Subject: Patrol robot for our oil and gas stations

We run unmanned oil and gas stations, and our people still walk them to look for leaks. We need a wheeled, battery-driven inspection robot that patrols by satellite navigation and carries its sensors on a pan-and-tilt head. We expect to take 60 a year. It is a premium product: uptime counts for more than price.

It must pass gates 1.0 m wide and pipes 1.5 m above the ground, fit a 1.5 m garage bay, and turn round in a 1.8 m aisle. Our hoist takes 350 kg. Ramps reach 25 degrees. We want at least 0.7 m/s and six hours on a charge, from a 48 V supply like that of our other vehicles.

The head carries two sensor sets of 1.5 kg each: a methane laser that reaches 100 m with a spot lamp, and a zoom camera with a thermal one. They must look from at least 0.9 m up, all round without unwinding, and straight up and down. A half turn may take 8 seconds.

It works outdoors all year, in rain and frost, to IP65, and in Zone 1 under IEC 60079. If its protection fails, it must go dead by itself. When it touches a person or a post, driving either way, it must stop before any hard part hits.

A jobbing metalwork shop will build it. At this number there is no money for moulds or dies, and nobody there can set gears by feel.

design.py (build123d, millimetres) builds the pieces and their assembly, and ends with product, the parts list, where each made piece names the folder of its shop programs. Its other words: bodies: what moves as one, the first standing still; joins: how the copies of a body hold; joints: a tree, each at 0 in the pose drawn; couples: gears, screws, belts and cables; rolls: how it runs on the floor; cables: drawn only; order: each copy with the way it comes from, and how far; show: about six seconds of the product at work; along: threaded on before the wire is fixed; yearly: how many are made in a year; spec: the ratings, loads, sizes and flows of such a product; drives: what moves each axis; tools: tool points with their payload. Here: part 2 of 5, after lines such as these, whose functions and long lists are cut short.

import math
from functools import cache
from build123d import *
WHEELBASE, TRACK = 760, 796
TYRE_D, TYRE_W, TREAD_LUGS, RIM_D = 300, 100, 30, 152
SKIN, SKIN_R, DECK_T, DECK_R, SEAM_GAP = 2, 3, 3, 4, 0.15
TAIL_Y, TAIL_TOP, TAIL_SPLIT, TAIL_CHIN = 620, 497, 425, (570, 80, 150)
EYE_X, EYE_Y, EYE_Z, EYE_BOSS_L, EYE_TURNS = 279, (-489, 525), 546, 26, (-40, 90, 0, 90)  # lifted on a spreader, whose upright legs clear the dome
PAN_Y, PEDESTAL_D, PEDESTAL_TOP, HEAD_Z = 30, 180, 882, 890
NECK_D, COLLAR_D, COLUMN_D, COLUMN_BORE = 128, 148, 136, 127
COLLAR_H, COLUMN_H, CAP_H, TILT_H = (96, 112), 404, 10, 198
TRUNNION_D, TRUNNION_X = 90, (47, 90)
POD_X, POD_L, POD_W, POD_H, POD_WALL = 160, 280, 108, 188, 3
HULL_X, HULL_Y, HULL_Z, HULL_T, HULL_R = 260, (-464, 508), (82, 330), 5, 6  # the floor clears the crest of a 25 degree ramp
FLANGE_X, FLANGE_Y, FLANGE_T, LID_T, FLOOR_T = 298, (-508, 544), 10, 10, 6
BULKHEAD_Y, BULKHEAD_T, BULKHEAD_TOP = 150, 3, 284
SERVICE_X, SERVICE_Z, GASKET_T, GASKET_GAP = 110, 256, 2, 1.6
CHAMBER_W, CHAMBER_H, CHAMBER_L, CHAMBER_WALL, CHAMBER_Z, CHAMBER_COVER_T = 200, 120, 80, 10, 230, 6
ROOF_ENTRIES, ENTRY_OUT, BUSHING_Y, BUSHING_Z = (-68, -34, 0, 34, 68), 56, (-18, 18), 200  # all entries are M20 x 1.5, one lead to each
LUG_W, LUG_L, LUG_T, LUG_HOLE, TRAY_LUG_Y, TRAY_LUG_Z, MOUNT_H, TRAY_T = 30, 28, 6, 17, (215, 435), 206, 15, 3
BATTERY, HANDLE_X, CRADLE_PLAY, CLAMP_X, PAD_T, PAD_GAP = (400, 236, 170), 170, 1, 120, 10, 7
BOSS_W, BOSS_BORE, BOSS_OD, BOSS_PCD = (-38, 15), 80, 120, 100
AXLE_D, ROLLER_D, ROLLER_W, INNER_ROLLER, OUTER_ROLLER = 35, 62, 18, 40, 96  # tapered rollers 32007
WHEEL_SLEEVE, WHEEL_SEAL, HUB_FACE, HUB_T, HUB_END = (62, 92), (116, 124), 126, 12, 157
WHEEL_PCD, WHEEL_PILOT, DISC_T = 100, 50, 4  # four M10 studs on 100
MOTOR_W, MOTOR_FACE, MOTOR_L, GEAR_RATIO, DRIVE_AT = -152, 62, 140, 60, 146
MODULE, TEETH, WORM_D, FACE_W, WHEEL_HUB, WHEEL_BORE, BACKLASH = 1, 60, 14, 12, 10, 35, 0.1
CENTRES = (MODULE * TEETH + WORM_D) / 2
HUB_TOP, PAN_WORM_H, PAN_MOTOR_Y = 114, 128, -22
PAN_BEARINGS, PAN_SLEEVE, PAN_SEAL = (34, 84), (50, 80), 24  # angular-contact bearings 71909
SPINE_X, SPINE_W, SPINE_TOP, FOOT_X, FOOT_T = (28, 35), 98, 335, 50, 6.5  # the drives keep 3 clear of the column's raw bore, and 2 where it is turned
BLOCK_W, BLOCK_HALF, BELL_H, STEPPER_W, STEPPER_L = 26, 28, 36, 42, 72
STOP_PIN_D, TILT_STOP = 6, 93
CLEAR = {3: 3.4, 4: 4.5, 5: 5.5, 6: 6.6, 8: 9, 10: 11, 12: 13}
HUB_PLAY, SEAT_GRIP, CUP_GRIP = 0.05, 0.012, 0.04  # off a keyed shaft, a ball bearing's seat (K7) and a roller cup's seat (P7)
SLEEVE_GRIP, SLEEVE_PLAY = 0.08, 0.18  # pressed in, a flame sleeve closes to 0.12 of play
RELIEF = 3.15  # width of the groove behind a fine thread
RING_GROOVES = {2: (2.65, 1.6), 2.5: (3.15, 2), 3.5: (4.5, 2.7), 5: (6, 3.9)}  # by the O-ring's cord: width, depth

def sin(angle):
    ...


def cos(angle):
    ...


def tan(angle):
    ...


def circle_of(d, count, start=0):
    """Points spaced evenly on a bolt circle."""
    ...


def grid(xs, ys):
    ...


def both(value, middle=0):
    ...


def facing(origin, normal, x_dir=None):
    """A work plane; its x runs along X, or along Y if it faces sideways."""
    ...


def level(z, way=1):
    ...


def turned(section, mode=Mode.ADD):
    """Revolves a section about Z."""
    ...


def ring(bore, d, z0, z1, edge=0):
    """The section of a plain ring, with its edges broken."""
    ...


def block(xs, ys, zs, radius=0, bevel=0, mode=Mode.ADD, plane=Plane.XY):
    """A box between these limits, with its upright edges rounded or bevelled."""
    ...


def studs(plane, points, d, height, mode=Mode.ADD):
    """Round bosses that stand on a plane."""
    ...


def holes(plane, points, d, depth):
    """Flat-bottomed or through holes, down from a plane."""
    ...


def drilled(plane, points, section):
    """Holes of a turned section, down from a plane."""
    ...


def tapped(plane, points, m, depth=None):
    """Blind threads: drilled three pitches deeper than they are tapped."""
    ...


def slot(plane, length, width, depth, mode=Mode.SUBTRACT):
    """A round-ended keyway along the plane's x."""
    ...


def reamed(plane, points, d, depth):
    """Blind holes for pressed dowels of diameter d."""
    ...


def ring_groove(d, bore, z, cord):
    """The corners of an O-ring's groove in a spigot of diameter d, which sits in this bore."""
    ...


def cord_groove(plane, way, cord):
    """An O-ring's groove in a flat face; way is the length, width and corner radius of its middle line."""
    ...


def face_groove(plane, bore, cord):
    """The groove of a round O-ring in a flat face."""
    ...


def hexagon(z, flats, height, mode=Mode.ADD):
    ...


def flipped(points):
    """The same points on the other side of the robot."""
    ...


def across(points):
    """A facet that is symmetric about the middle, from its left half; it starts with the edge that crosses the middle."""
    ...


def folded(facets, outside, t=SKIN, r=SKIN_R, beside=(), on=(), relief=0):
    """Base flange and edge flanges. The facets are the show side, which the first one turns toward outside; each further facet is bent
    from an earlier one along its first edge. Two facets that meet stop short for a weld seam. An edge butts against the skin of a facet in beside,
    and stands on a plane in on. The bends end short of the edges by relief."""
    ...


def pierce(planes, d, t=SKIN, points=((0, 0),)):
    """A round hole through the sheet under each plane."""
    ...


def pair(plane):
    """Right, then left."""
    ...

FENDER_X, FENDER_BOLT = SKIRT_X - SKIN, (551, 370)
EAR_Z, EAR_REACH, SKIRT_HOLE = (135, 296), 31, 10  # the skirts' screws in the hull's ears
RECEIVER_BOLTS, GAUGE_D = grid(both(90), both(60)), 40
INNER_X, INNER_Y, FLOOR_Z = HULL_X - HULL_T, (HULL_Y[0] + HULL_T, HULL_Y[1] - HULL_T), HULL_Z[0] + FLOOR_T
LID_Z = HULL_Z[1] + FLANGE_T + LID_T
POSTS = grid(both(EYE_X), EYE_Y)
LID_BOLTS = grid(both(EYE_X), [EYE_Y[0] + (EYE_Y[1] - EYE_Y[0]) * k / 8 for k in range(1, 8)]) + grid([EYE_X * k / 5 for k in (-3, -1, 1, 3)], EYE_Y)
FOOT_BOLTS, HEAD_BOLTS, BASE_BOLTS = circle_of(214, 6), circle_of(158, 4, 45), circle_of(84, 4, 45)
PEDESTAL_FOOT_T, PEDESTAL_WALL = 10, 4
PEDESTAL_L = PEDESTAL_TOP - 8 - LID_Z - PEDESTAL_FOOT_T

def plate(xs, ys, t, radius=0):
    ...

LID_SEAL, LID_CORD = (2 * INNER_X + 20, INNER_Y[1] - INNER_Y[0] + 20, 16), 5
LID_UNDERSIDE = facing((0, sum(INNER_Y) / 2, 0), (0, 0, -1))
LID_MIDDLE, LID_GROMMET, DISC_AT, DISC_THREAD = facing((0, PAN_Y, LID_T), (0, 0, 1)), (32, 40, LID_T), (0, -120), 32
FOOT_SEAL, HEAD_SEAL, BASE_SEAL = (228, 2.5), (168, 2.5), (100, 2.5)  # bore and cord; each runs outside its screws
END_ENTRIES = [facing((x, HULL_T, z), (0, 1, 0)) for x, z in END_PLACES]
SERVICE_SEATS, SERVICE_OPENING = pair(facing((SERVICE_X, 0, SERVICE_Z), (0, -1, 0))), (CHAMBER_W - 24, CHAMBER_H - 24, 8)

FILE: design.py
@cache
def make_hull_end():
    """Its outer face is y = 0; the ears carry the nose or the tail. Fuses and plugs are reached through its two openings, each under a chamber cover."""
    width, height, radius = SERVICE_OPENING
    ear = [(FENDER_X, y, z) for y, z in ((HULL_T, HULL_Z[0]), (HULL_T, HULL_Z[1]), (-56, HULL_Z[1]), (-56, HULL_Z[0]))]
    with BuildPart() as part:
        folded([across(ear[:2]), ear, flipped(ear)], (0, 1, 0), HULL_T, HULL_R)
        pierce(END_ENTRIES, 20, HULL_T)  # M20 x 1.5
        pierce([p for z in EAR_Z for p in pair(facing((FENDER_X, -EAR_REACH, z), (1, 0, 0)))], CLEAR[8], HULL_T)
        for plane in SERVICE_SEATS:
            block(both(width / 2), both(height / 2), (0, -HULL_T), radius, mode=Mode.SUBTRACT, plane=plane)
        pierce(SERVICE_SEATS, 5, HULL_T, CHAMBER_BOLTS)  # M5
    return part.part


@cache
def make_hull_flange():
    with BuildPart() as part:
        plate(both(FLANGE_X), FLANGE_Y, FLANGE_T, 18)
        block(both(INNER_X), INNER_Y, (0, FLANGE_T), 6, mode=Mode.SUBTRACT)
        holes(level(FLANGE_T), LID_BOLTS, 8, FLANGE_T)  # M8
        holes(level(FLANGE_T), POSTS, 12, FLANGE_T)  # M12
    return part.part


@cache
def make_lid():
    with BuildPart() as part:
        plate(both(FLANGE_X), FLANGE_Y, LID_T, 18)
        holes(level(LID_T), LID_BOLTS, CLEAR[8], LID_T)
        holes(level(LID_T), POSTS, CLEAR[12], LID_T)
        holes(LID_MIDDLE, FOOT_BOLTS, 8, LID_T)  # M8
        holes(LID_MIDDLE, [(0, 0)], LID_GROMMET[1], LID_T)  # the head's loom with its plug, and the nitrogen, pass here
        holes(level(LID_T), [DISC_AT], DISC_THREAD, LID_T)  # M32 x 1.5
        face_groove(LID_MIDDLE, *FOOT_SEAL)
        cord_groove(LID_UNDERSIDE, LID_SEAL, LID_CORD)
    return part.part


@cache
def make_bulkhead():
    with BuildPart() as part:
        block(both(INNER_X), (FLOOR_Z, BULKHEAD_TOP), (0, BULKHEAD_T), bevel=8)
    return part.part


@cache
def make_edge_trim():
    """Keeps the cables off a bulkhead's top edge."""
    with BuildPart() as part:
        block(both(INNER_X - 15), both(4, BULKHEAD_TOP - 2.5), (-1.5, BULKHEAD_T + 1.5))
        block(both(INNER_X), (FLOOR_Z, BULKHEAD_TOP), (0, BULKHEAD_T), mode=Mode.SUBTRACT)
    return part.part


@cache
def make_lug():
    """Welded on along x = 0; its top is z = 0."""
    with BuildPart() as part:
        block((0, LUG_L), both(LUG_W / 2), (-LUG_T, 0))
        fillet(part.edges().filter_by(Axis.Z).group_by(Axis.X)[-1], 6)
        holes(level(0), [(LUG_HOLE, 0)], 6, LUG_T)  # M6
    return part.part


DRIVE_BOLTS, DRIVE_BASE_T = grid(both(63), [0]), 5


@cache
def make_drive_pad():
    with BuildPart() as part:
        plate(both(78), both(40), LUG_T, 5)
        holes(level(LUG_T), DRIVE_BOLTS, 5, LUG_T)  # M5
    return part.part


CHAMBER_BOLTS = grid(both(CHAMBER_W / 2 - 5), both(25)) + grid([0], both(CHAMBER_H / 2 - 5))
TERMINAL_BOLTS = grid(both(50), [0])
CHAMBER_ROOF, CHAMBER_SOLE = facing((0, CHAMBER_H / 2, ENTRY_OUT), (0, 1, 0)), facing((0, -CHAMBER_H / 2, ENTRY_OUT), (0, -1, 0))


@cache
def make_terminal_chamber():
    """A length of box tube along Z; y is up."""
    with BuildPart() as part:
        with BuildSketch():
            RectangleRounded(CHAMBER_W, CHAMBER_H, 2 * CHAMBER_WALL)
            RectangleRounded(CHAMBER_W - 2 * CHAMBER_WALL, CHAMBER_H - 2 * CHAMBER_WALL, CHAMBER_WALL, mode=Mode.SUBTRACT)
        extrude(amount=CHAMBER_L)
        tapped(level(CHAMBER_L), CHAMBER_BOLTS, 5)
        holes(CHAMBER_ROOF, grid(ROOF_ENTRIES, [0]), 20, CHAMBER_WALL)  # M20 x 1.5
        holes(CHAMBER_SOLE, TERMINAL_BOLTS, CLEAR[4], CHAMBER_WALL)
    return part.part


@cache
def make_chamber_cover():
    with BuildPart() as part:
        plate(both(CHAMBER_W / 2 + 4), both(CHAMBER_H / 2 + 4), CHAMBER_COVER_T, 24)
        holes(level(CHAMBER_COVER_T), CHAMBER_BOLTS, CLEAR[5], CHAMBER_COVER_T)
    return part.part


@cache
def make_cover_gasket():
    with BuildPart() as part:
        plate(both(CHAMBER_W / 2 + 4), both(CHAMBER_H / 2 + 4), GASKET_T, 24)
        block(both(SERVICE_OPENING[0] / 2), both(SERVICE_OPENING[1] / 2), (0, GASKET_T), SERVICE_OPENING[2], mode=Mode.SUBTRACT)
        holes(level(GASKET_T), CHAMBER_BOLTS, CLEAR[5], GASKET_T)
    return part.part


POST_L, POST_D, POST_FLATS = EYE_Z - EYE_BOSS_L - LID_Z, 25, (22, 105, 125)
POST = [(0, -22), (12, -22, 1.2), (12, -4), (9.4, -4), (9.4, 0), (POST_D, 0, 0.5), (POST_D, POST_L, 1), (0, POST_L)]


def spanner_flats(d, flats, z0, z1):
    for side in (-1, 1):
        block((side * flats / 2, side * d), both(d / 2), (z0, z1), mode=Mode.SUBTRACT)


@cache
def make_lifting_post():
    with BuildPart() as part:
        turned(POST)
        tapped(level(POST_L), [(0, 0)], 12)
        spanner_flats(POST_D, *POST_FLATS)
    return part.part


CLAMP_BOLTS = grid([0], both(BULKHEAD_Y - LUG_HOLE))


@cache
def make_battery_cradle():
    """A shoe on the floor round one end of the battery."""
    x, y = (size / 2 + CRADLE_PLAY for size in BATTERY[:2])
    with BuildPart() as part:
        plate((x - 30, x + 18), both(y + 18), LUG_T, 6)
        block(both(x), both(y), (0, LUG_T), 8 + CRADLE_PLAY, mode=Mode.SUBTRACT)
    return part.part


@cache
def make_battery_clamp():
    """A bar screwed to a lug on each bulkhead; through its pad it presses the battery into its cradle."""
    with BuildPart() as part:
        plate(both(LUG_W / 2), both(BULKHEAD_Y - 4), LUG_T, 4)
        holes(level(LUG_T), CLAMP_BOLTS, CLEAR[6], LUG_T)
    return part.part


@cache
def make_battery_pad():
    with BuildPart() as part:
        block(both(LUG_W / 2), both(BATTERY[1] / 2 - 10), (0, -PAD_T))
    return part.part


PEDESTAL_FOOT = ring(150, 240, 0, PEDESTAL_FOOT_T)


@cache
def make_pedestal_foot():
    with BuildPart() as part:
        turned(PEDESTAL_FOOT)
        holes(level(PEDESTAL_FOOT_T), FOOT_BOLTS, CLEAR[8], PEDESTAL_FOOT_T)
    return part.part


@cache
def make_pedestal():
    with BuildPart() as part:
        turned(ring(PEDESTAL_D - 2 * PEDESTAL_WALL, PEDESTAL_D, 0, PEDESTAL_L))
    return part.part


RING_SPIGOT = PEDESTAL_D - 2 * PEDESTAL_WALL - 0.6
PEDESTAL_RING = [(130, -12, 0.5), (RING_SPIGOT, -12, 1), (RING_SPIGOT, -8), (PEDESTAL_D, -8), (PEDESTAL_D, 0, 0.5), (130, 0, 1)]


@cache
def make_pedestal_ring():
    with BuildPart() as part:
        turned(PEDESTAL_RING)
        holes(level(0), HEAD_BOLTS, 6, 12)  # M6
    return part.part


# ---- Electrics on the two trays: length, width, height, and the place of each on its tray

TRAY_Y, TRAY_Z = sum(TRAY_LUG_Y) / 2, TRAY_LUG_Z + MOUNT_H + TRAY_T
TRAY_BOLTS, TRAY_HALF = grid(both(INNER_X - LUG_HOLE), both(TRAY_LUG_Y[1] - TRAY_Y)), TRAY_LUG_Y[1] - TRAY_Y + 12
FRONT_UNITS = {"Computer": ((200, 150, 55), [(-120, -10)]), "Network switch": ((110, 80, 30), [(165, -65)]), "Radio router": ((110, 80, 35), [(165, 45)]),
               "RTK receiver": ((90, 70, 30), [(45, -65)]), "Inertial unit": ((56, 50, 25), [(45, 45)]), "Fan": ((64, 25, 64), [(-120, 95)])}
# Every fuse stands in the rear tray's last row: the two blocks at the hull's right service opening, the power board at its left one
REAR_UNITS = {"Converter": ((160, 90, 40), [(-165, 5)]), "Fuse block": ((120, 50, 35), [(-147, 138)]), "Drive fuse block": ((70, 50, 35), [(-48, 138)]),
              "Contactor": ((64, 45, 50), [(-60, -85), (15, -85)]), "Precharge unit": ((60, 45, 30), [(85, -85)]), "Safety relay": ((120, 45, 50), [(182, -75)]),
              "Motion controller": ((110, 80, 30), [(165, 8)]), "Brake release unit": ((100, 60, 40), [(-170, -80)]),
              "Barrier unit": ((170, 70, 40), [(10, 5)]), "Pressure trip": ((120, 50, 35), [(-55, 80)]), "Charging relay": ((64, 45, 40), [(-170, 82)])}
REAR_TRAY_END = 166  # on its rubber mounts the tray keeps 5 clear of the gauge's and the vent valve's stubs
UNITS = FRONT_UNITS | REAR_UNITS
POWER_BOARD, POWER_BOARD_AT, BOARD_T, STANDOFF_H, STANDOFF_HOLE = (150, 90), (SERVICE_X, 120), 1.6, 10, 4.2
POWER_BOARD_HOLES = grid(both(POWER_BOARD[0] / 2 - 5), both(POWER_BOARD[1] / 2 - 5))


def shifted(points, by):
    return [(x + by[0], y + by[1]) for x, y in points]


def unit_bolts(name):
    return grid(both(UNITS[name][0][0] / 2 - 12), [0])


def tray_bolts(units):
    return [p for name, (_, places) in units.items() for place in places for p in shifted(unit_bolts(name), place)]


def tray(units, end=TRAY_HALF):
    plate(both(INNER_X - 4), (-TRAY_HALF, end), TRAY_T, 8)
    holes(level(TRAY_T), TRAY_BOLTS, CLEAR[6], TRAY_T)
    holes(level(TRAY_T), tray_bolts(units), CLEAR[4], TRAY_T)


@cache
def make_front_tray():
    with BuildPart() as part:
        tray(FRONT_UNITS)
    return part.part


@cache
def make_rear_tray():
    with BuildPart() as part:
        tray(REAR_UNITS, REAR_TRAY_END)
        holes(level(TRAY_T), shifted(POWER_BOARD_HOLES, POWER_BOARD_AT), STANDOFF_HOLE, TRAY_T)
    return part.part


@cache
def make_power_board():
    with BuildPart() as part:
        plate(both(POWER_BOARD[0] / 2), both(POWER_BOARD[1] / 2), BOARD_T)
        holes(level(BOARD_T), POWER_BOARD_HOLES, 3.2, BOARD_T)
    return part.part


@cache
def make_unit(name):
    """A boxed unit, with a row of keyed sockets along its top and cooling ribs if it is large."""
    length, width, height = UNITS[name][0]
    with BuildPart() as part:
        block(both(length / 2), both(width / 2), (0, height), 4)
        block(both(length / 2 - 6), both(7), (height, height + 6))
        if width >= 90:
            with BuildSketch(level(height)) as ribs:
                with Locations(*grid([0], [y * side for y in range(16, width // 2 - 4, 10) for side in (-1, 1)])):
                    Rectangle(length - 12, 3)
            extrude(ribs.sketch, 6)
        holes(level(0, -1), unit_bolts(name), 4, 10)
    return part.part


@cache
def make_fan():
    """It blows along y, over the computer and on along the hull's walls."""
    _, width, height = UNITS["Fan"][0]
    with BuildPart() as part:
        add(make_unit("Fan"))
        holes(facing((0, width / 2, height / 2 + 4), (0, 1, 0)), circle_of(34, 6), 15, width)
    return part.part


BATTERY_PLUG = ((50, 80), 14)  # where it lies across the pack, and its height


@cache
def make_battery():
    """It is let down into the hull by its two handles."""
    length, width, top = BATTERY
    with BuildPart() as part:
        block(both(length / 2), both(width / 2), (0, top), 8)
        block(both(45), BATTERY_PLUG[0], (top, top + BATTERY_PLUG[1]), 3)
        for x in both(HANDLE_X):
            block(both(5, x), both(60), (top, top + 32), 3)
            block(both(5, x), both(50), (top, top + 24), mode=Mode.SUBTRACT)
    return part.part


TERMINAL_H = 34


@cache
def make_terminal_strip():
    with BuildPart() as part:
        block(both(76), both(16), (0, TERMINAL_H))
        with Locations(*[((a + b) / 2, 0, TERMINAL_H) for a, b in zip(ROOF_ENTRIES, ROOF_ENTRIES[1:])]):
            Box(3, 32, 16, mode=Mode.SUBTRACT)
        holes(level(0, -1), TERMINAL_BOLTS, 4, 10)
    return part.part


# ---- Bought fittings of the entries: each seals with an O-ring under its hexagon, at z = 0

ENTRY_L, CONNECTOR_H, COAX_ENDS, VALVE_H, SWITCH_H = 12, 45, (-34, 40), 30, 40
GAUGE_H = TAIL_Y - HULL_Y[1] - 2 * SKIN  # gauge and vent valve end just behind their holes in the tail


def fitting(section, m=20):
    """The thread, the hexagon, and the section that goes on from it."""
    turned([(0, -ENTRY_L), (m, -ENTRY_L, 0.8), (m, 6), *section])
    hexagon(0, m + 4, 6)


@cache
def make_line_bushing():
    """Two cables are potted in its bore."""
    with BuildPart() as part:
        fitting([(22, 6), (22, 26, 3), (0, 26)])
        holes(level(26), [(0, 0)], 12, 26 + ENTRY_L)
    return part.part


@cache
def make_connector():
    """A keyed socket with a potted tail; its plug is locked on by a ring."""
    with BuildPart() as part:
        fitting([(20, 10), (23, 10, 1), (23, 26, 1), (18, 26), (18, CONNECTOR_H - 8), (11, CONNECTOR_H), (0, CONNECTOR_H)])
    return part.part


@cache
def make_feed_through():
    """50 ohms throughout, with an N plug on the outside and a TNC plug on the inside."""
    inside, outside = COAX_ENDS
    with BuildPart() as part:
        fitting([(16, 6), (16, 12), (20, 12, 1), (20, 28, 1), (11, outside), (0, outside)])
        turned([(0, inside), (10, inside), (15, inside + 8), (15, -ENTRY_L), (0, -ENTRY_L)])
    return part.part


@cache
def make_check_valve():
    """The filling hose is pushed into its outer end; from its inner end a second one leads to the nose, so that the flush sweeps the whole hull."""
    with BuildPart() as part:
        fitting([(18, 6), (18, VALVE_H, 1.5), (8, VALVE_H), (8, VALVE_H - 14), (0, VALVE_H - 14)])
        holes(level(-ENTRY_L, -1), [(0, 0)], 8, 20)
    return part.part


@cache
def make_relief_valve():
    with BuildPart() as part:
        fitting([(22, 6), (22, VALVE_H, 2), (0, VALVE_H)])
        holes(level(-ENTRY_L, -1), [(0, 0)], 12, 20)
        holes(facing((11, 0, 16), (1, 0, 0)), [(0, 0)], 6, 22)
    return part.part


@cache
def make_vent_valve():
    with BuildPart() as part:
        fitting([(22, 6), (22, VALVE_H, 2), (12, VALVE_H), (12, GAUGE_H, 1), (0, GAUGE_H)])
        holes(level(-ENTRY_L, -1), [(0, 0)], 8, 20)
        holes(facing((11, 0, 16), (1, 0, 0)), [(0, 0)], 6, 22)
        hexagon(GAUGE_H, 6, -8, Mode.SUBTRACT)
    return part.part


@cache
def make_pressure_gauge():
    """A tick for every 5 kPa; the hand stands at 15."""
    dial, ticks, sweep_angle = GAUGE_H - 3, 13, 270
    with BuildPart() as part:
        fitting([(14, 6), (14, GAUGE_H - 26), (GAUGE_D, GAUGE_H - 26, 2), (GAUGE_D, GAUGE_H, 1), (GAUGE_D - 6, GAUGE_H), (GAUGE_D - 6, dial), (0, dial)])
        holes(level(-ENTRY_L, -1), [(0, 0)], 4, 20)
        with BuildSketch(level(dial)):
            with PolarLocations(GAUGE_D / 2 - 7, ticks, 135, sweep_angle, endpoint=True):
                Rectangle(5, 0.8)
        extrude(amount=-0.3, mode=Mode.SUBTRACT)
        with BuildSketch(level(dial)):
            Polygon((-4, -1.5), (12, 0), (-4, 1.5), align=None, rotation=135 + sweep_angle / 4)
        extrude(amount=1)
    return part.part


@cache
def make_blanking_plug():
    with BuildPart() as part:
        fitting([(0, 6)])
    return part.part


@cache
def make_vent_screw():
    """Backed out two turns against its stop, it opens its bore to the air under its head"""
    with BuildPart() as part:
        turned([(3, -10), (VENT_THREAD, -10, 0.6), (VENT_THREAD, 0), (14, 0), (14, 3, 1), (0, 3), (0, -1), (3, -1)])
        holes(key_seat(VENT_THREAD / 2, -2.2), [(0, 0)], 2.2, VENT_THREAD)
        hexagon(3, 4, -2.5, Mode.SUBTRACT)
    return part.part


@cache
def make_pressure_switch():
    """It stands inside the hull, and compares with the air outside through its thread; the transmitter has the same case."""
    with BuildPart() as part:
        fitting([(20, 8), (28, 8, 1), (28, SWITCH_H, 2), (0, SWITCH_H)])
        holes(level(-ENTRY_L, -1), [(0, 0)], 4, 20)
    return part.part


@cache
def make_bursting_disc():
    with BuildPart() as part:
        fitting([(DISC_THREAD, 10, 1), (0, 10)], DISC_THREAD)
        holes(level(10), [(0, 0)], 25, 7)
        holes(level(-ENTRY_L, -1), [(0, 0)], 25, ENTRY_L + 2)
    return part.part


@cache
def make_rubber_mount():
    with BuildPart() as part:
        turned([(0, -8), (6, -8, 0.6), (6, 0), (20, 0), (20, MOUNT_H), (6, MOUNT_H), (6, MOUNT_H - 9), (0, MOUNT_H - 9)])
    return part.part


# ======================================================================== Wheel drive: z runs outward along the axle, x toward the robot's middle

CARTRIDGE_BOLTS, GEARBOX_BOLTS, WHEEL_STUDS = circle_of(BOSS_PCD, 6), circle_of(BOSS_PCD, 4, 45), circle_of(WHEEL_PCD, 4, 45)
CARTRIDGE_FLANGE = BOSS_W[1] + 12
AXLE_BOSS = ring(BOSS_BORE, BOSS_OD, *BOSS_W, 0.8)
SLEEVE_OD, HUB_BORE, COLLAR, CUP_SEAT = 44, 30, 45, ROLLER_D - CUP_GRIP
STUB_D, STUB_END, STUB_FLATS, STUB_PLAY = 31, 3, 27, 0.1  # the axle's hexagon; its flanks have 43 MPa at 110 N m
CARTRIDGE_RING_AT = 6
CARTRIDGE_GROOVE = ring_groove(BOSS_BORE - 0.06, BOSS_BORE, CARTRIDGE_RING_AT, 2.5)
CARTRIDGE = [(ROLLER_D + 4, -12, 0.5), (BOSS_BORE - 0.06, -12, 1), *CARTRIDGE_GROOVE, (BOSS_BORE - 0.06, BOSS_W[1]), (BOSS_OD, BOSS_W[1], 0.5), (BOSS_OD, CARTRIDGE_FLANGE, 1), (78, CARTRIDGE_FLANGE, 2),
             (78, WHEEL_SEAL[1], 1), (CUP_SEAT, WHEEL_SEAL[1], 1), (CUP_SEAT, OUTER_ROLLER), (54, OUTER_ROLLER), (54, OUTER_ROLLER - 3), (SLEEVE_OD, OUTER_ROLLER - 3, 0.5),
             (SLEEVE_OD, INNER_ROLLER + ROLLER_W + 3), (54, INNER_ROLLER + ROLLER_W + 3), (54, INNER_ROLLER + ROLLER_W), (CUP_SEAT, INNER_ROLLER + ROLLER_W), (CUP_SEAT, INNER_ROLLER), (ROLLER_D + 4, INNER_ROLLER - 2)]
AXLE_THREAD = (28, INNER_ROLLER + 1)  # M35 x 1.5
AXLE = [(0, STUB_END), (STUB_D, STUB_END, 2.5), (STUB_D, AXLE_THREAD[0]), (AXLE_D, AXLE_THREAD[0], 1), (AXLE_D, AXLE_THREAD[1]), (AXLE_D - 2.4, AXLE_THREAD[1]),
        (AXLE_D - 2.4, AXLE_THREAD[1] + RELIEF), (AXLE_D, AXLE_THREAD[1] + RELIEF), (AXLE_D, OUTER_ROLLER + ROLLER_W), (COLLAR, OUTER_ROLLER + ROLLER_W, 0.8), (COLLAR, HUB_FACE, 0.5),
        (HUB_BORE - HUB_PLAY, HUB_FACE), (HUB_BORE - HUB_PLAY, HUB_END - 1, 1), (0, HUB_END - 1)]
OUTPUT_KEY, HUB_KEY = (6, 6, 28), (8, 7, 25)  # DIN 6885 A: width, height, length
KEY_DEPTH = {6: 3.5, 8: 4}
HUB_KEY_AT = (HUB_BORE / 2, 141)
OUTPUT_D, OUTPUT_SHAFT, OUTPUT_PLAY = 20, (BOSS_W[0] + 4, STUB_END - 1), 0.02  # the gearbox's shaft, 20 x 36
COUPLING_D, SOCKET, CHIP_ROOM_D = 44, (OUTPUT_SHAFT[1] + 4, AXLE_THREAD[0] - 0.5), 32
COUPLING = [(OUTPUT_D + OUTPUT_PLAY, OUTPUT_SHAFT[0], 0.6), (COUPLING_D, OUTPUT_SHAFT[0], 0.6), (COUPLING_D, SOCKET[1], 0.6), (STUB_FLATS, SOCKET[1], 1), (STUB_FLATS, SOCKET[0]),
            (CHIP_ROOM_D, SOCKET[0]), (CHIP_ROOM_D, OUTPUT_SHAFT[1]), (OUTPUT_D + OUTPUT_PLAY, OUTPUT_SHAFT[1])]
# The coupling's clamp lies opposite its key. Two M6 screws of 14 kN each hold 130 N m by friction alone
SLIT_W, CROSS_SLIT, PINCH_X, PINCH_Z, PINCH_GRIP, PINCH_BORE = 3, (-6, -4), -15.5, (-27, -13), 7, 11
PINCH_SEATS = [facing((PINCH_X, PINCH_GRIP, z), (0, 1, 0)) for z in PINCH_Z]
HUB = [(HUB_BORE, HUB_FACE, 0.8), (124, HUB_FACE, 1), (124, HUB_FACE + HUB_T, 1), (WHEEL_PILOT - 0.1, HUB_FACE + HUB_T), (WHEEL_PILOT - 0.1, HUB_END, 1.5), (HUB_BORE, HUB_END, 0.5)]
HUB_WASHER_T, LOCK_WASHER_T = 8, 2
HUB_WASHER = ring(CLEAR[12], 46, 0, HUB_WASHER_T, 0.5)  # under the M12 bolt's 45 kN the axle's collar holds the hub with 130 N m
WHEEL_FLAME_SLEEVE = ring(AXLE_D + SLEEVE_PLAY, SLEEVE_OD + SLEEVE_GRIP, *WHEEL_SLEEVE, 0.5)


def key_seat(radius, z, angle=0):
    """The plane on a shaft's surface in which a keyway lies, with x along the shaft."""
    return facing((radius * cos(angle), radius * sin(angle), z), (cos(angle), sin(angle), 0), (0, 0, 1))


def keyway(key, radius, z, angle=0):
    slot(key_seat(radius, z, angle), key[2], key[0], KEY_DEPTH[key[0]])


def keyway_top(key, bore):
    """How far from the axis a hub's keyway reaches."""
    return bore / 2 + key[1] - KEY_DEPTH[key[0]] + 0.3


def broached(key, bore, zs):
    block((0, keyway_top(key, bore)), both(key[0] / 2), zs, mode=Mode.SUBTRACT)


@cache
def make_key(key):
    """Placed by the plane of its keyway."""
    with BuildPart() as part:
        slot(level(key[1] - KEY_DEPTH[key[0]]), key[2], key[0], key[1], Mode.ADD)
    return part.part


@cache
def make_axle_boss():
    with BuildPart() as part:
        turned(AXLE_BOSS)
        tapped(level(BOSS_W[1]), CARTRIDGE_BOLTS, 8)
        tapped(level(BOSS_W[0], -1), GEARBOX_BOLTS, 6)
    return part.part


@cache
def make_cartridge():
    with BuildPart() as part:
        turned(CARTRIDGE)
        holes(level(CARTRIDGE_FLANGE), CARTRIDGE_BOLTS, CLEAR[8], CARTRIDGE_FLANGE - BOSS_W[1])
    return part.part


@cache
def make_wheel_flame_sleeve():
    with BuildPart() as part:
        turned(WHEEL_FLAME_SLEEVE)
    return part.part


@cache
def make_axle():
    with BuildPart() as part:
        turned(AXLE)
        with BuildSketch(level(STUB_END)):
            Circle(AXLE_D / 2)
            RegularPolygon((STUB_FLATS - STUB_PLAY) / 2, 6, major_radius=False, mode=Mode.SUBTRACT)
        extrude(amount=AXLE_THREAD[0] - STUB_END, mode=Mode.SUBTRACT)
        keyway(HUB_KEY, *HUB_KEY_AT)
        tapped(level(HUB_END - 1), [(0, 0)], 12)
    return part.part


@cache
def make_coupling():
    """Slid on the gearbox's keyed shaft by hand, up to its shoulder, and clamped; its greased socket slides over the axle's hexagon."""
    with BuildPart() as part:
        turned(COUPLING)
        broached(OUTPUT_KEY, OUTPUT_D, OUTPUT_SHAFT)
        hexagon(SOCKET[0], STUB_FLATS, SOCKET[1] - SOCKET[0], Mode.SUBTRACT)
        block((-COUPLING_D, 0), both(COUPLING_D), CROSS_SLIT, mode=Mode.SUBTRACT)
        slot(key_seat(COUPLING_D / 2, CROSS_SLIT[1] - COUPLING_D / 2, 180), COUPLING_D, SLIT_W, COUPLING_D / 2)
        for plane in PINCH_SEATS:
            studs(plane, [(0, 0)], PINCH_BORE, COUPLING_D / 2, Mode.SUBTRACT)
            holes(plane, [(0, 0)], CLEAR[6], PINCH_GRIP)
            holes(plane, [(0, 0)], 6, COUPLING_D)  # M6
    return part.part

@cache
def make_hub():
    with BuildPart() as part:
        turned(HUB)
        broached(HUB_KEY, HUB_BORE, (HUB_FACE, HUB_END))
        holes(level(HUB_FACE + HUB_T), WHEEL_STUDS, 10, HUB_T)  # M10
    return part.part


@cache
def make_hub_washer():
    with BuildPart() as part:
        turned(HUB_WASHER)
    return part.part


@cache
def make_tyre():
    r, w, bead = TYRE_D / 2, TYRE_W / 2, RIM_D / 2
    with BuildPart() as part:
        with BuildSketch(Plane.XZ) as half:
            Polygon((bead, 11 - w), (bead + 11, 11 - w), (bead + 11, 5 - w), (r - 38, -w), (r - 3, 3 - w), (r, -14), (r, 14), (r - 3, w - 3), (r - 38, w),
                    (bead + 11, w - 5), (bead + 11, w - 11), (bead, w - 11), align=None)
            fillet([v for v in half.vertices() if abs(v.X - r + 3) < 0.1], 12)
        revolve(axis=Axis.Z)
        for side in (-1, 1):
            with BuildSketch(level(-2 * side)):
                with PolarLocations(r, TREAD_LUGS, start_angle=180 / TREAD_LUGS + 0.8 * side):
                    Rectangle(16, 6)
            extrude(amount=(w + 8) * side, mode=Mode.SUBTRACT)
            turned(ring(TYRE_D - 10, TYRE_D + 2, *both(2, 19 * side)), Mode.SUBTRACT)
    return part.part


TYRE_AT = TRACK / 2 - HULL_X


@cache
def make_rim():
    w, disc, inner = TYRE_W / 2 - 11, HUB_FACE + HUB_T - TYRE_AT, RIM_D - 6
    with BuildPart() as part:
        turned([(WHEEL_PILOT, disc), (128, disc), (inner, disc - 9), (inner, -w - 3, 2), (RIM_D + 20, -w - 3), (RIM_D + 20, -w), (RIM_D, -w), (RIM_D, w), (RIM_D + 20, w),
                (RIM_D + 20, w + 3), (inner, w + 3, 2), (inner, disc - 4), (130, disc + DISC_T), (WHEEL_PILOT, disc + DISC_T)])
        holes(level(disc + DISC_T), WHEEL_STUDS, CLEAR[10], DISC_T)
    return part.part


MOTOR_SEAT = facing((MOTOR_FACE, 0, MOTOR_W), (-1, 0, 0), (0, 0, 1))
MOTOR_BOLTS, MOTOR_PLUGS = circle_of(70, 4, 45), (38, 118)  # 60 mm servo flange


@cache
def make_gearbox():
    face = BOSS_W[0]
    with BuildPart() as part:
        block(both(45), both(45), (face - 10, face), bevel=4)
        turned([(0, MOTOR_W + 31), (78, MOTOR_W + 31, 3), (78, face), (BOSS_BORE - 0.03, face), (BOSS_BORE - 0.03, face + 3, 0.5), (0, face + 3)])
        block((-31, MOTOR_FACE), both(30), both(31, MOTOR_W), 4)
        holes(level(face), GEARBOX_BOLTS, CLEAR[6], 10)
        holes(level(face + 3), [(0, 0)], 30.1, face + 3 - MOTOR_W - 13)
        holes(facing(MOTOR_SEAT.origin, (1, 0, 0)), [(0, 0)], 50, 4)
        holes(facing(MOTOR_SEAT.origin, (1, 0, 0)), [(0, 0)], 26.1, MOTOR_FACE + 12)
        holes(facing(MOTOR_SEAT.origin, (1, 0, 0)), MOTOR_BOLTS, 5, 12)
    return part.part


@cache
def make_gearbox_output():
    with BuildPart() as part:
        turned([(0, MOTOR_W + 13.5), (30, MOTOR_W + 13.5), (30, OUTPUT_SHAFT[0]), (OUTPUT_D, OUTPUT_SHAFT[0]), (OUTPUT_D, OUTPUT_SHAFT[1], 1), (0, OUTPUT_SHAFT[1])])
        slot(key_seat(OUTPUT_D / 2 + 2.5, sum(OUTPUT_SHAFT) / 2), OUTPUT_KEY[2], *OUTPUT_KEY[:2], Mode.ADD)
    return part.part


@cache
def make_gearbox_input():
    """On the motor's axis; z = 0 is the motor's flange."""
    with BuildPart() as part:
        turned([(14, 5, 0.5), (26, 5), (26, MOTOR_FACE + 11.9), (0, MOTOR_FACE + 11.9), (0, 30), (14, 30)])
        block((0, 9.3), both(2.5), (5, 30), mode=Mode.SUBTRACT)
    return part.part


@cache
def make_servo():
    """Flange, stator, brake and encoder; its plugs face +x."""
    with BuildPart() as part:
        block(both(30), both(30), (-7, 0), bevel=2)
        block(both(30), both(30), (-78, -7), bevel=17.5)
        block(both(29), both(29), (-114, -78), bevel=15.5)
        turned([(0, -MOTOR_L), (52, -MOTOR_L, 3), (52, 0), (49.97, 0), (49.97, 3, 0.5), (0, 3)])
        for along in MOTOR_PLUGS:
            studs(facing((20, 0, -along), (1, 0, 0)), [(0, 0)], 16, 24)
        holes(level(0), MOTOR_BOLTS, CLEAR[5], 7)
        holes(level(3), [(0, 0)], 17.1, MOTOR_L - 10)
    return part.part


@cache
def make_servo_rotor():
    with BuildPart() as part:
        turned([(0, 14 - MOTOR_L), (17, 14 - MOTOR_L), (17, 3), (14, 3), (14, 30, 0.5), (0, 30)])
        slot(key_seat(9, 18), 20, 5, 5, Mode.ADD)
    return part.part


@cache
def make_servo_drive():
    with BuildPart() as part:
        plate(both(69), both(37), DRIVE_BASE_T, 3)
        block(both(56), both(37), (DRIVE_BASE_T, 38), 2)
        block(both(50), both(8), (38, 44))
        for y in both(24):
            block(both(14), both(7, y), (38, 44))
        holes(level(DRIVE_BASE_T), DRIVE_BOLTS, CLEAR[5], DRIVE_BASE_T)
    return part.part


# ======================================================================== Pan-tilt head: z counts from HEAD_Z on the pan axis

SPINDLE_D, PAN_BEARING_D, PAN_BEARING_W, PAN_SLEEVE_OD = 45, 68, 12, 54
BASE_D, BASE_H, BASE_TAP, HEAD_FLANGE_T = 112, 20, 12, 8  # the spindle's foot, its blind threads, and the flange under it
# The collar's screws cross the column's wide seat, which passes the O-ring freely; a cone leads the ring into the narrow bore above, which is turned as far as the pan worm's belt
COLUMN_SEAT, SEAT_CONE, SEAL_BORE, SEAL_BORE_TOP, COLLAR_TAP = 130, (106.5, 109), 128, 150, 13
PAN_WHEEL_H, PAN_SEAT, WHEEL_SEAT = PAN_WORM_H - FACE_W / 2, PAN_BEARING_D - SEAT_GRIP, WHEEL_BORE - HUB_PLAY
SPINDLE_TOP, SPINDLE_THREAD = PAN_WHEEL_H + FACE_W + WHEEL_HUB, (PAN_BEARINGS[1] + PAN_BEARING_W - 1, 109)  # M45 x 1.5
HEAD_KEY, POD_KEY, WHEEL_KEY_AT = (6, 6, 18), (6, 6, 16), 5
HEAD_FLANGE = [(50, -11, 0.5), (129.9, -11, 1), (129.9, -HEAD_FLANGE_T), (PEDESTAL_D - 2, -HEAD_FLANGE_T, 0.5), (PEDESTAL_D - 2, 0, 2), (50, 0, 0.8)]
NECK = ring(NECK_D - 8, NECK_D, 0, COLLAR_H[0] - 4, 0.3)
SPINDLE = [(16, -4, 1), (49.95, -4, 0.8), (49.95, 0), (BASE_D, 0, 0.5), (BASE_D, BASE_H, 1), (55, BASE_H, 1), (55, PAN_BEARINGS[0], 1), (SPINDLE_D, PAN_BEARINGS[0]), (SPINDLE_D, SPINDLE_THREAD[0] - RELIEF),
           (SPINDLE_D - 2.4, SPINDLE_THREAD[0] - RELIEF), (SPINDLE_D - 2.4, SPINDLE_THREAD[0]), (SPINDLE_D, SPINDLE_THREAD[0]), (SPINDLE_D, SPINDLE_THREAD[1], 1), (42, SPINDLE_THREAD[1]),
           (42, PAN_WHEEL_H, 0.5), (WHEEL_SEAT, PAN_WHEEL_H), (WHEEL_SEAT, SPINDLE_TOP, 0.8), (16, SPINDLE_TOP, 0.5)]
RING_GROOVE, HUB_RING_H = RING_GROOVES[2][0], 111
HUB_GROOVE = ring_groove(SEAL_BORE - 0.2, SEAL_BORE, HUB_RING_H, 2)
PAN_HUB = [(PAN_SEAT, 22, 1), (84, 22, 1), (84, COLLAR_H[0] - 3, 2), (140, COLLAR_H[0] - 3, 0.5), (140, COLLAR_H[0]), (COLUMN_SEAT - 0.06, COLLAR_H[0]),
           (COLUMN_SEAT - 0.06, SEAT_CONE[0], 0.5), (SEAL_BORE - 0.2, SEAT_CONE[0]), *HUB_GROOVE, (SEAL_BORE - 0.2, HUB_TOP, 0.5), (PAN_SEAT, HUB_TOP, 1), (PAN_SEAT, PAN_BEARINGS[1]), (61, PAN_BEARINGS[1]),
           (61, PAN_BEARINGS[1] - 3), (PAN_SLEEVE_OD, PAN_BEARINGS[1] - 3, 0.5), (PAN_SLEEVE_OD, PAN_BEARINGS[0] + PAN_BEARING_W + 3), (61, PAN_BEARINGS[0] + PAN_BEARING_W + 3),
           (61, PAN_BEARINGS[0] + PAN_BEARING_W), (PAN_SEAT, PAN_BEARINGS[0] + PAN_BEARING_W)]
PAN_FLAME_SLEEVE = ring(SPINDLE_D + SLEEVE_PLAY, PAN_SLEEVE_OD + SLEEVE_GRIP, *PAN_SLEEVE, 0.5)
CAP_THREAD, CAP_THREAD_H, CAP_LAND = 130, (COLUMN_H - 16, COLUMN_H - 3.5), 131  # M130 x 1.5; the O-ring lies in a land that the thread tool does not touch
PLATE_SEAT, PLATE_SEAT_H, PLATE_PLAY = 128, SPINE_TOP - 5, 0.2  # the board plate steadies the drive bracket's top in this bore
COLUMN = [(COLUMN_SEAT, COLLAR_H[0], 1), (COLLAR_D, COLLAR_H[0], 2), (COLLAR_D, COLLAR_H[1], 3), (COLUMN_D, COLLAR_H[1]), (COLUMN_D, COLUMN_H, 0.3), (CAP_LAND, COLUMN_H, 0.5), (CAP_LAND, CAP_THREAD_H[1]),
          (CAP_THREAD, CAP_THREAD_H[1] - 0.5), (CAP_THREAD, CAP_THREAD_H[0]), (CAP_THREAD + 1, CAP_THREAD_H[0]), (CAP_THREAD + 1, CAP_THREAD_H[0] - 5), (PLATE_SEAT, CAP_THREAD_H[0] - 5, 0.5), (PLATE_SEAT, PLATE_SEAT_H),
          (COLUMN_BORE, PLATE_SEAT_H), (COLUMN_BORE, SEAL_BORE_TOP), (SEAL_BORE, SEAL_BORE_TOP), (SEAL_BORE, SEAT_CONE[1]), (COLUMN_SEAT, SEAT_CONE[0])]
CAP = [(0, 4), (116, 4, 2), (116, -15, 0.5), (CAP_THREAD, -15, 1), (CAP_THREAD, -RING_GROOVE), (CAP_LAND - 3.2, -RING_GROOVE), (CAP_LAND - 3.2, 0), (COLUMN_D, 0, 0.3),
       (COLUMN_D, CAP_H - 5), (COLUMN_D - 8, CAP_H - 2.5), (90, CAP_H), (0, CAP_H)]
COLLAR_SCREWS, COLLAR_SEATS = ([key_seat(r, COLLAR_H[0] + 7, angle) for angle in (45, 135, 225, 315)] for r in (COLLAR_D / 2 - 0.3, COLUMN_SEAT / 2))
NECK_SCREWS, NECK_DRAIN, DRAIN_D = [key_seat(NECK_D / 2, 48, angle) for angle in (270, 90)], key_seat(NECK_D / 2, 6, 90), 4
SLIP_RING_BOLTS, SPINE_BOLTS, SPINE_DOWELS, DOWEL_D, DOWEL_DEPTH = circle_of(35, 3), grid([43], (-7, 6, 19)), grid([43], (-18.5, 31)), 5, 11
GAS_SLOT, GAS_SLOT_ANGLES = (16, 28, 6, 2), (60, 180, 300)  # under the spindle, for the nitrogen to pass the slip ring: middle, length, width, depth
GAS_SLOTS = [facing((GAS_SLOT[0] * cos(angle), GAS_SLOT[0] * sin(angle), -4), (0, 0, -1), (cos(angle), sin(angle), 0)) for angle in GAS_SLOT_ANGLES]


@cache
def make_head_flange():
    with BuildPart() as part:
        turned(HEAD_FLANGE)
        holes(level(0), HEAD_BOLTS, CLEAR[6], HEAD_FLANGE_T)
        holes(level(0), BASE_BOLTS, CLEAR[8], 11)
        face_groove(level(-HEAD_FLANGE_T, -1), *HEAD_SEAL)
    return part.part


@cache
def make_neck():
    with BuildPart() as part:
        turned(NECK)
        pierce(NECK_SCREWS, 4, 5)  # M4 for the earthing screws: at the front one the bond to the strap is tested, and the rear one takes the shell's lead
        holes(NECK_DRAIN, [(0, 0)], DRAIN_D, 5)
    return part.part


@cache
def make_spindle():
    with BuildPart() as part:
        turned(SPINDLE)
        tapped(level(0, -1), BASE_BOLTS, 8, BASE_TAP)
        face_groove(level(0, -1), *BASE_SEAL)
        tapped(level(-4, -1), SLIP_RING_BOLTS, 4)
        for plane in GAS_SLOTS:
            slot(plane, *GAS_SLOT[1:])
        keyway(HEAD_KEY, WHEEL_BORE / 2, PAN_WORM_H + WHEEL_KEY_AT)
    return part.part


@cache
def make_pan_hub():
    with BuildPart() as part:
        turned(PAN_HUB)
        tapped(level(HUB_TOP), SPINE_BOLTS, 5)
        reamed(level(HUB_TOP), SPINE_DOWELS, DOWEL_D, DOWEL_DEPTH)
        for plane in COLLAR_SEATS:
            tapped(plane, [(0, 0)], 5, COLLAR_TAP)
    return part.part


@cache
def make_pan_flame_sleeve():
    with BuildPart() as part:
        turned(PAN_FLAME_SLEEVE)
    return part.part


@cache
def make_column():
    with BuildPart() as part:
        turned(COLUMN)
        holes(facing((COLUMN_D / 2, 0, TILT_H), (1, 0, 0)), [(0, 0)], TRUNNION_D + 0.2, COLUMN_D)
        for plane in COLLAR_SCREWS:
            drilled(plane, [(0, 0)], [(0, 0.5), (12.2, 0.5), (CLEAR[5], -2.85), (CLEAR[5], -11), (0, -11)])
    return part.part


CAP_PINS, CAP_PIN_HOLE, VENT_THREAD = grid(both(30), [0]), (6, 3), 8


@cache
def make_cap():
    with BuildPart() as part:
        turned(CAP)
        holes(level(CAP_H), CAP_PINS, *CAP_PIN_HOLE)  # for a pin spanner
        holes(level(CAP_H), [(0, 0)], VENT_THREAD, CAP_H)  # M8 for a vent screw
    return part.part


# ---- Tilt axis: z runs outward from the pan axis, x to the front

TILT_SHAFT_D, SHAFT_END, CARRIER_D, CARRIER_FLANGE, CARRIER_PCD, CARRIER_RING_AT = 30, POD_X - POD_W / 2 + 10, 56, (77, 82), 67, 68
CARRIER_BOLTS, CARRIER_GROOVE = circle_of(CARRIER_PCD, 4, 45), ring_groove(CARRIER_D - 0.04, CARRIER_D, CARRIER_RING_AT, 2)
# A pin in each pod's hub meets a dowel in its trunnion: one pair stops the tilt upward, the other downward
STOP_PIN, STOP_DOWEL = circle_of(CARRIER_PCD, 1), circle_of(CARRIER_PCD, 1, TILT_STOP + 2 * math.degrees(math.asin(STOP_PIN_D / CARRIER_PCD)))
TILT_BEARING_D, TILT_BEARING_W, TILT_SHIM = 47, 9, 0.5  # ball bearing 6906; the right shim is chosen to centre the wheel on its worm, the left one for no end play
HUB_NOSE, TILT_SEAL = 40, (52, 7)  # the seal runs on the pod's hub, so that its keyway lies in the dry
POD_HUB_START, HUB_NOSE_LEAD, HUB_NOSE_ROOM = 78.5, (38.5, 2), 44  # the nose's land begins 2.5 before the seal; its lead-in, and the carrier's bore round it
CARRIER_BORE = TILT_SHAFT_D + 0.3
# The trunnions are bored and faced on the welded column, to 0.02 from its seat. With the plays of seat (0.03), carrier (0.02) and wheel (0.025)
# the tilt worm's centres are right within 0.1; the mesh would bind at 0.14
TRUNNION = [(CARRIER_D, TRUNNION_X[0], 0.5), (TRUNNION_D, TRUNNION_X[0], 1), (TRUNNION_D, TRUNNION_X[1], 1.5), (78, TRUNNION_X[1], 0.5), (78, CARRIER_FLANGE[0]), (CARRIER_D, CARRIER_FLANGE[0], 0.8)]
CARRIER = [(TILT_BEARING_D - SEAT_GRIP, TRUNNION_X[0], 0.5), (CARRIER_D - 0.04, TRUNNION_X[0], 0.8), *CARRIER_GROOVE, (CARRIER_D - 0.04, CARRIER_FLANGE[0]), (77, CARRIER_FLANGE[0], 0.3), (77, CARRIER_FLANGE[1], 0.3),
           (58, CARRIER_FLANGE[1]), (58, TRUNNION_X[1], 0.5), (TILT_SEAL[0], TRUNNION_X[1], 0.5), (TILT_SEAL[0], TRUNNION_X[1] - TILT_SEAL[1]), (HUB_NOSE_ROOM, TRUNNION_X[1] - TILT_SEAL[1]),
           (HUB_NOSE_ROOM, POD_HUB_START - 1), (CARRIER_BORE, POD_HUB_START - 1), (CARRIER_BORE, TRUNNION_X[0] + TILT_BEARING_W + 1, 0.5), (40, TRUNNION_X[0] + TILT_BEARING_W + 1), (40, TRUNNION_X[0] + TILT_BEARING_W), (TILT_BEARING_D - SEAT_GRIP, TRUNNION_X[0] + TILT_BEARING_W)]
WHEEL_END = FACE_W / 2 + WHEEL_HUB
SHAFT_FIT, JOURNAL_END, SHIM_AT = TILT_SHAFT_D - HUB_PLAY, TRUNNION_X[0] + TILT_BEARING_W, TRUNNION_X[0] - TILT_SHIM
TILT_SHAFT = [(16, -SHAFT_END, 1), (SHAFT_FIT, -SHAFT_END, 1), (SHAFT_FIT, -JOURNAL_END - 1), (TILT_SHAFT_D, -JOURNAL_END), (TILT_SHAFT_D, -SHIM_AT), (35, -SHIM_AT), (35, 2 - TRUNNION_X[0]), (42, 2 - TRUNNION_X[0], 0.5), (42, -FACE_W / 2, 0.5),
              (WHEEL_SEAT, -FACE_W / 2), (WHEEL_SEAT, WHEEL_END - 0.5, 0.8), (TILT_SHAFT_D, WHEEL_END - 0.5), (TILT_SHAFT_D, JOURNAL_END),
              (SHAFT_FIT, JOURNAL_END + 1), (SHAFT_FIT, SHAFT_END, 1), (16, SHAFT_END, 1)]
TILT_SPACER = [(TILT_SHAFT_D + 0.1, WHEEL_END, 0.5), (38.5, WHEEL_END), (38.5, WHEEL_END + 4, 0.5), (35, WHEEL_END + 4), (35, SHIM_AT), (TILT_SHAFT_D + 0.1, SHIM_AT, 0.3)]
POD_KEY_AT, POD_SCREW_AT, CABLE_WINDOW = SHAFT_END - 11, TRUNNION_X[1] + 9, (-25.5, 34, 12)  # the window's middle, length and width
POD_SIDE, POD_HUB_FACE, POD_HUB_D = POD_X - POD_W / 2, TRUNNION_X[1] + 2, TRUNNION_D - 4
POD_HUB = [(TILT_SHAFT_D, POD_HUB_START, 0.5), (HUB_NOSE_LEAD[0], POD_HUB_START), (HUB_NOSE, POD_HUB_START + HUB_NOSE_LEAD[1]), (HUB_NOSE, POD_HUB_FACE), (POD_HUB_D, POD_HUB_FACE, 1),
           (POD_HUB_D, POD_SIDE), (50, POD_SIDE), (50, SHAFT_END, 0.8), (TILT_SHAFT_D, SHAFT_END, 0.5)]
POD_SCREW, POD_HUB_HOLE = key_seat(22, POD_SCREW_AT, 180), 50.2


@cache
def make_trunnion():
    with BuildPart() as part:
        turned(TRUNNION)
        tapped(level(CARRIER_FLANGE[0]), CARRIER_BOLTS, 4)
        reamed(level(CARRIER_FLANGE[0]), STOP_DOWEL, STOP_PIN_D, DOWEL_DEPTH)
    return part.part


@cache
def make_bearing_carrier():
    with BuildPart() as part:
        turned(CARRIER)
        holes(level(CARRIER_FLANGE[1]), CARRIER_BOLTS, CLEAR[4], CARRIER_FLANGE[1] - CARRIER_FLANGE[0])
        holes(level(CARRIER_FLANGE[1]), STOP_DOWEL, CLEAR[6], CARRIER_FLANGE[1] - CARRIER_FLANGE[0])
    return part.part


@cache
def make_tilt_shaft():
    """The pods' keys face +x, the front; the wheel's key and the cable window face -y, which is up."""
    with BuildPart() as part:
        turned(TILT_SHAFT)
        keyway(HEAD_KEY, WHEEL_BORE / 2, WHEEL_KEY_AT, 270)
        slot(key_seat(21, CABLE_WINDOW[0], 270), *CABLE_WINDOW[1:], 17)
        for side in (-1, 1):
            keyway(POD_KEY, TILT_SHAFT_D / 2, side * POD_KEY_AT)
            holes(key_seat(TILT_SHAFT_D / 2, side * POD_SCREW_AT, 180), [(0, 0)], 5, 9)  # M5
    return part.part


@cache
def make_tilt_spacer():
    with BuildPart() as part:
        turned(TILT_SPACER)
    return part.part


@cache
def make_pod_hub():
    with BuildPart() as part:
        turned(POD_HUB)
        broached(POD_KEY, TILT_SHAFT_D, (POD_HUB_START, SHAFT_END))
        reamed(level(POD_HUB_FACE, -1), STOP_PIN, STOP_PIN_D, DOWEL_DEPTH)
        holes(POD_SCREW, [(0, 0)], CLEAR[5], 10)
        studs(POD_SCREW, [(0, 0)], 9.5, 25, Mode.SUBTRACT)
    return part.part


# ---- Worm sets in grease, one for pan and one for tilt. No mesh is set by hand: each worm's outer bearing stands out of its block as a pilot,
# and dowels lead from there to the pan hub. Of each pair, the dowel nearer the worm stands in a reamed hole of the bracket, the other in a slot. The end float is set by a shim

LEAD, WORM_TIP, WORM_ROOT, WORM_L = math.pi * MODULE, WORM_D + 2 * MODULE, WORM_D - 2.5 * MODULE, 24
WORM_GROOVE = LEAD / 2 + BACKLASH / 2 - 2.5 * MODULE * tan(20)  # width at the root
WORM_PILOT = (19.02, 2)  # the seat for what stands out: diameter, depth
WORM_BEARINGS, WORM_SHIM, WORM_END, WORM_FLAT = (-25, BLOCK_HALF + WORM_PILOT[1] - 6), 0.3, 42, 31  # ball bearings 698
WORM = [(0, WORM_BEARINGS[0]), (8, WORM_BEARINGS[0], 0.4), (8, WORM_BEARINGS[0] + 6), (11, WORM_BEARINGS[0] + 6), (11, -WORM_L / 2), (WORM_TIP, -WORM_L / 2, 1.5), (WORM_TIP, WORM_L / 2, 1.5),
        (11, WORM_L / 2), (11, WORM_BEARINGS[1]), (8, WORM_BEARINGS[1]), (8, WORM_BEARINGS[1] + 6, 0.4), (4.99, WORM_BEARINGS[1] + 6), (4.99, WORM_END, 0.4), (0, WORM_END)]
WHEEL_HUB_D, WHEEL_WEB_D, WHEEL_RIM, TOOTH_W = 50, 56, MODULE * (TEETH + 3), 10
WHEEL_SCREW = key_seat(WHEEL_HUB_D / 2, WHEEL_END - 3.5)


@cache
def make_worm():
    """Right-handed, single start; a crest faces +x at z = 0."""
    r, top, first = WORM_ROOT / 2, WORM_TIP / 2 + 0.2, -5.5 * LEAD
    wide = WORM_GROOVE / 2 + (top - r) * tan(20)
    with BuildPart(mode=Mode.PRIVATE) as turn:
        with BuildLine() as path:
            Helix(LEAD, LEAD, r)
        with BuildSketch(Plane.XZ):
            Polygon((r, -WORM_GROOVE / 2), (top, -wide), (top, wide), (r, WORM_GROOVE / 2), align=None)
        sweep(path=path.line, is_frenet=True)
    with BuildPart() as part:
        turned(WORM)
        for k in range(1, 10):
            add(Pos(0, 0, first + k * LEAD) * turn.part, mode=Mode.SUBTRACT)
        block((-3, -2), both(3), (WORM_FLAT, WORM_END), mode=Mode.SUBTRACT)
    return part.part


def flank_angle(z, r, side):
    """How far from the middle of its gap the wheel's flank lies, at height z and radius r: there the worm, cut at z and rolling as a rack, touches it."""
    pitch, height = MODULE * TEETH / 2, 0
    for _ in range(30):
        depth = WORM_D / 2 - height
        reach = math.hypot(depth, z)
        slope = MODULE / 2 * z / reach ** 2 + side * tan(20) * depth / reach
        height = (height + math.sqrt(r ** 2 - (height / slope) ** 2) - pitch) / 2
    along = MODULE / 2 * math.atan2(z, depth) + side * ((LEAD + BACKLASH) / 4 - (reach - WORM_D / 2) * tan(20))
    return math.degrees(math.atan2(-height / slope, pitch + height) + (along + height / slope) / pitch)


def wheel_section(z):
    """The teeth at height z; at z = 0 a gap faces +x."""
    root = CENTRES - math.sqrt((WORM_TIP / 2 + 0.25 * MODULE) ** 2 - z ** 2)
    radii, edges = (root, (root + WHEEL_RIM / 2) / 2, WHEEL_RIM / 2), []
    falling, rising = ([(r, flank_angle(z, r, side)) for r in radii[::side]] for side in (-1, 1))
    spot = lambda k, r, angle: (r * cos(angle + 360 * k / TEETH), r * sin(angle + 360 * k / TEETH), z)
    for k in range(TEETH):
        down, up = [spot(k, *p) for p in falling], [spot(k, *p) for p in rising]
        edges += [Edge.make_three_point_arc(*down), Edge.make_line(down[2], up[0]), Edge.make_three_point_arc(*up), Edge.make_line(up[2], spot(k + 1, *falling[0]))]
    return Wire(edges)


@cache
def make_worm_wheel():
    """A stock wheel, hobbed with a throat so that the worm bears along lines; the shop's hob cuts only across."""
    with BuildPart() as part:
        add(Solid.make_loft([wheel_section(TOOTH_W * k / 4) for k in range(-2, 3)]))
        Torus(CENTRES, WORM_D / 2 - MODULE, mode=Mode.SUBTRACT)
        turned([(0, -FACE_W / 2), (WHEEL_WEB_D, -FACE_W / 2), (WHEEL_WEB_D, FACE_W / 2), (WHEEL_HUB_D, FACE_W / 2), (WHEEL_HUB_D, WHEEL_END, 0.4), (0, WHEEL_END)])
        turned([(0, -FACE_W / 2), (WHEEL_BORE + 1, -FACE_W / 2), (WHEEL_BORE, 0.5 - FACE_W / 2), (WHEEL_BORE, WHEEL_END - 0.5), (WHEEL_BORE + 1, WHEEL_END), (0, WHEEL_END)], Mode.SUBTRACT)
        broached(HEAD_KEY, WHEEL_BORE, (-FACE_W / 2, WHEEL_END))
        holes(WHEEL_SCREW, [(0, 0)], 4, 6)  # M4
    return part.part


BLOCK_BOLTS, STEPPER_BOLTS = grid(both(9.5), both(9.5)), grid(both(15.5), both(15.5))  # NEMA 17
BLOCK_BORES, WORM_PASSAGE, STEPPER_PILOT, INSIDE_R = (19 - SEAT_GRIP / 2, 16), 17, 22, 3.5
BLOCK_GAP, BLOCK_RELIEF = (18, 7), (22.5, 7, 11)  # half length and floor of the gap for the wheel; half length, half width and floor of the relief for its rim


@cache
def make_worm_block():
    """The worm lies along Z, and its wheel on the +x side."""
    with BuildPart() as part:
        block(both(BLOCK_W / 2), both(BLOCK_W / 2), both(BLOCK_HALF))
        holes(level(BLOCK_HALF), [(0, 0)], BLOCK_BORES[0], BLOCK_HALF - WORM_BEARINGS[0] + WORM_SHIM)
        holes(level(BLOCK_HALF), [(0, 0)], BLOCK_BORES[1], 2 * BLOCK_HALF)
        block((BLOCK_GAP[1], BLOCK_W), both(BLOCK_W), both(BLOCK_GAP[0]), mode=Mode.SUBTRACT)
        block(both(BLOCK_RELIEF[1]), both(BLOCK_RELIEF[0]), (0, 3), INSIDE_R, mode=Mode.SUBTRACT, plane=facing((BLOCK_RELIEF[2], 0, 0), (1, 0, 0)))
        tapped(level(BLOCK_HALF), BLOCK_BOLTS, 3)
    return part.part


BELL_FLOOR, BELL_BOLTS, COUPLING_SPAN, COUPLING_SCREWS = 3.7, grid([0], (9, 27)), (6.5, 26.5), (10.5, 22.5)
BELL_SIDE, BELL_COUNTERBORES, BELL_GRIP, BELL_DOWELS = facing((SPINE_X[0], 0, 0), (1, 0, 0)), (6.5, 6), 12, [(-7, 5), (7, 31)]
BELL_BEVEL, BELL_CORNER = 4, 15  # its corners follow the motor's, and fall away from the column's wall
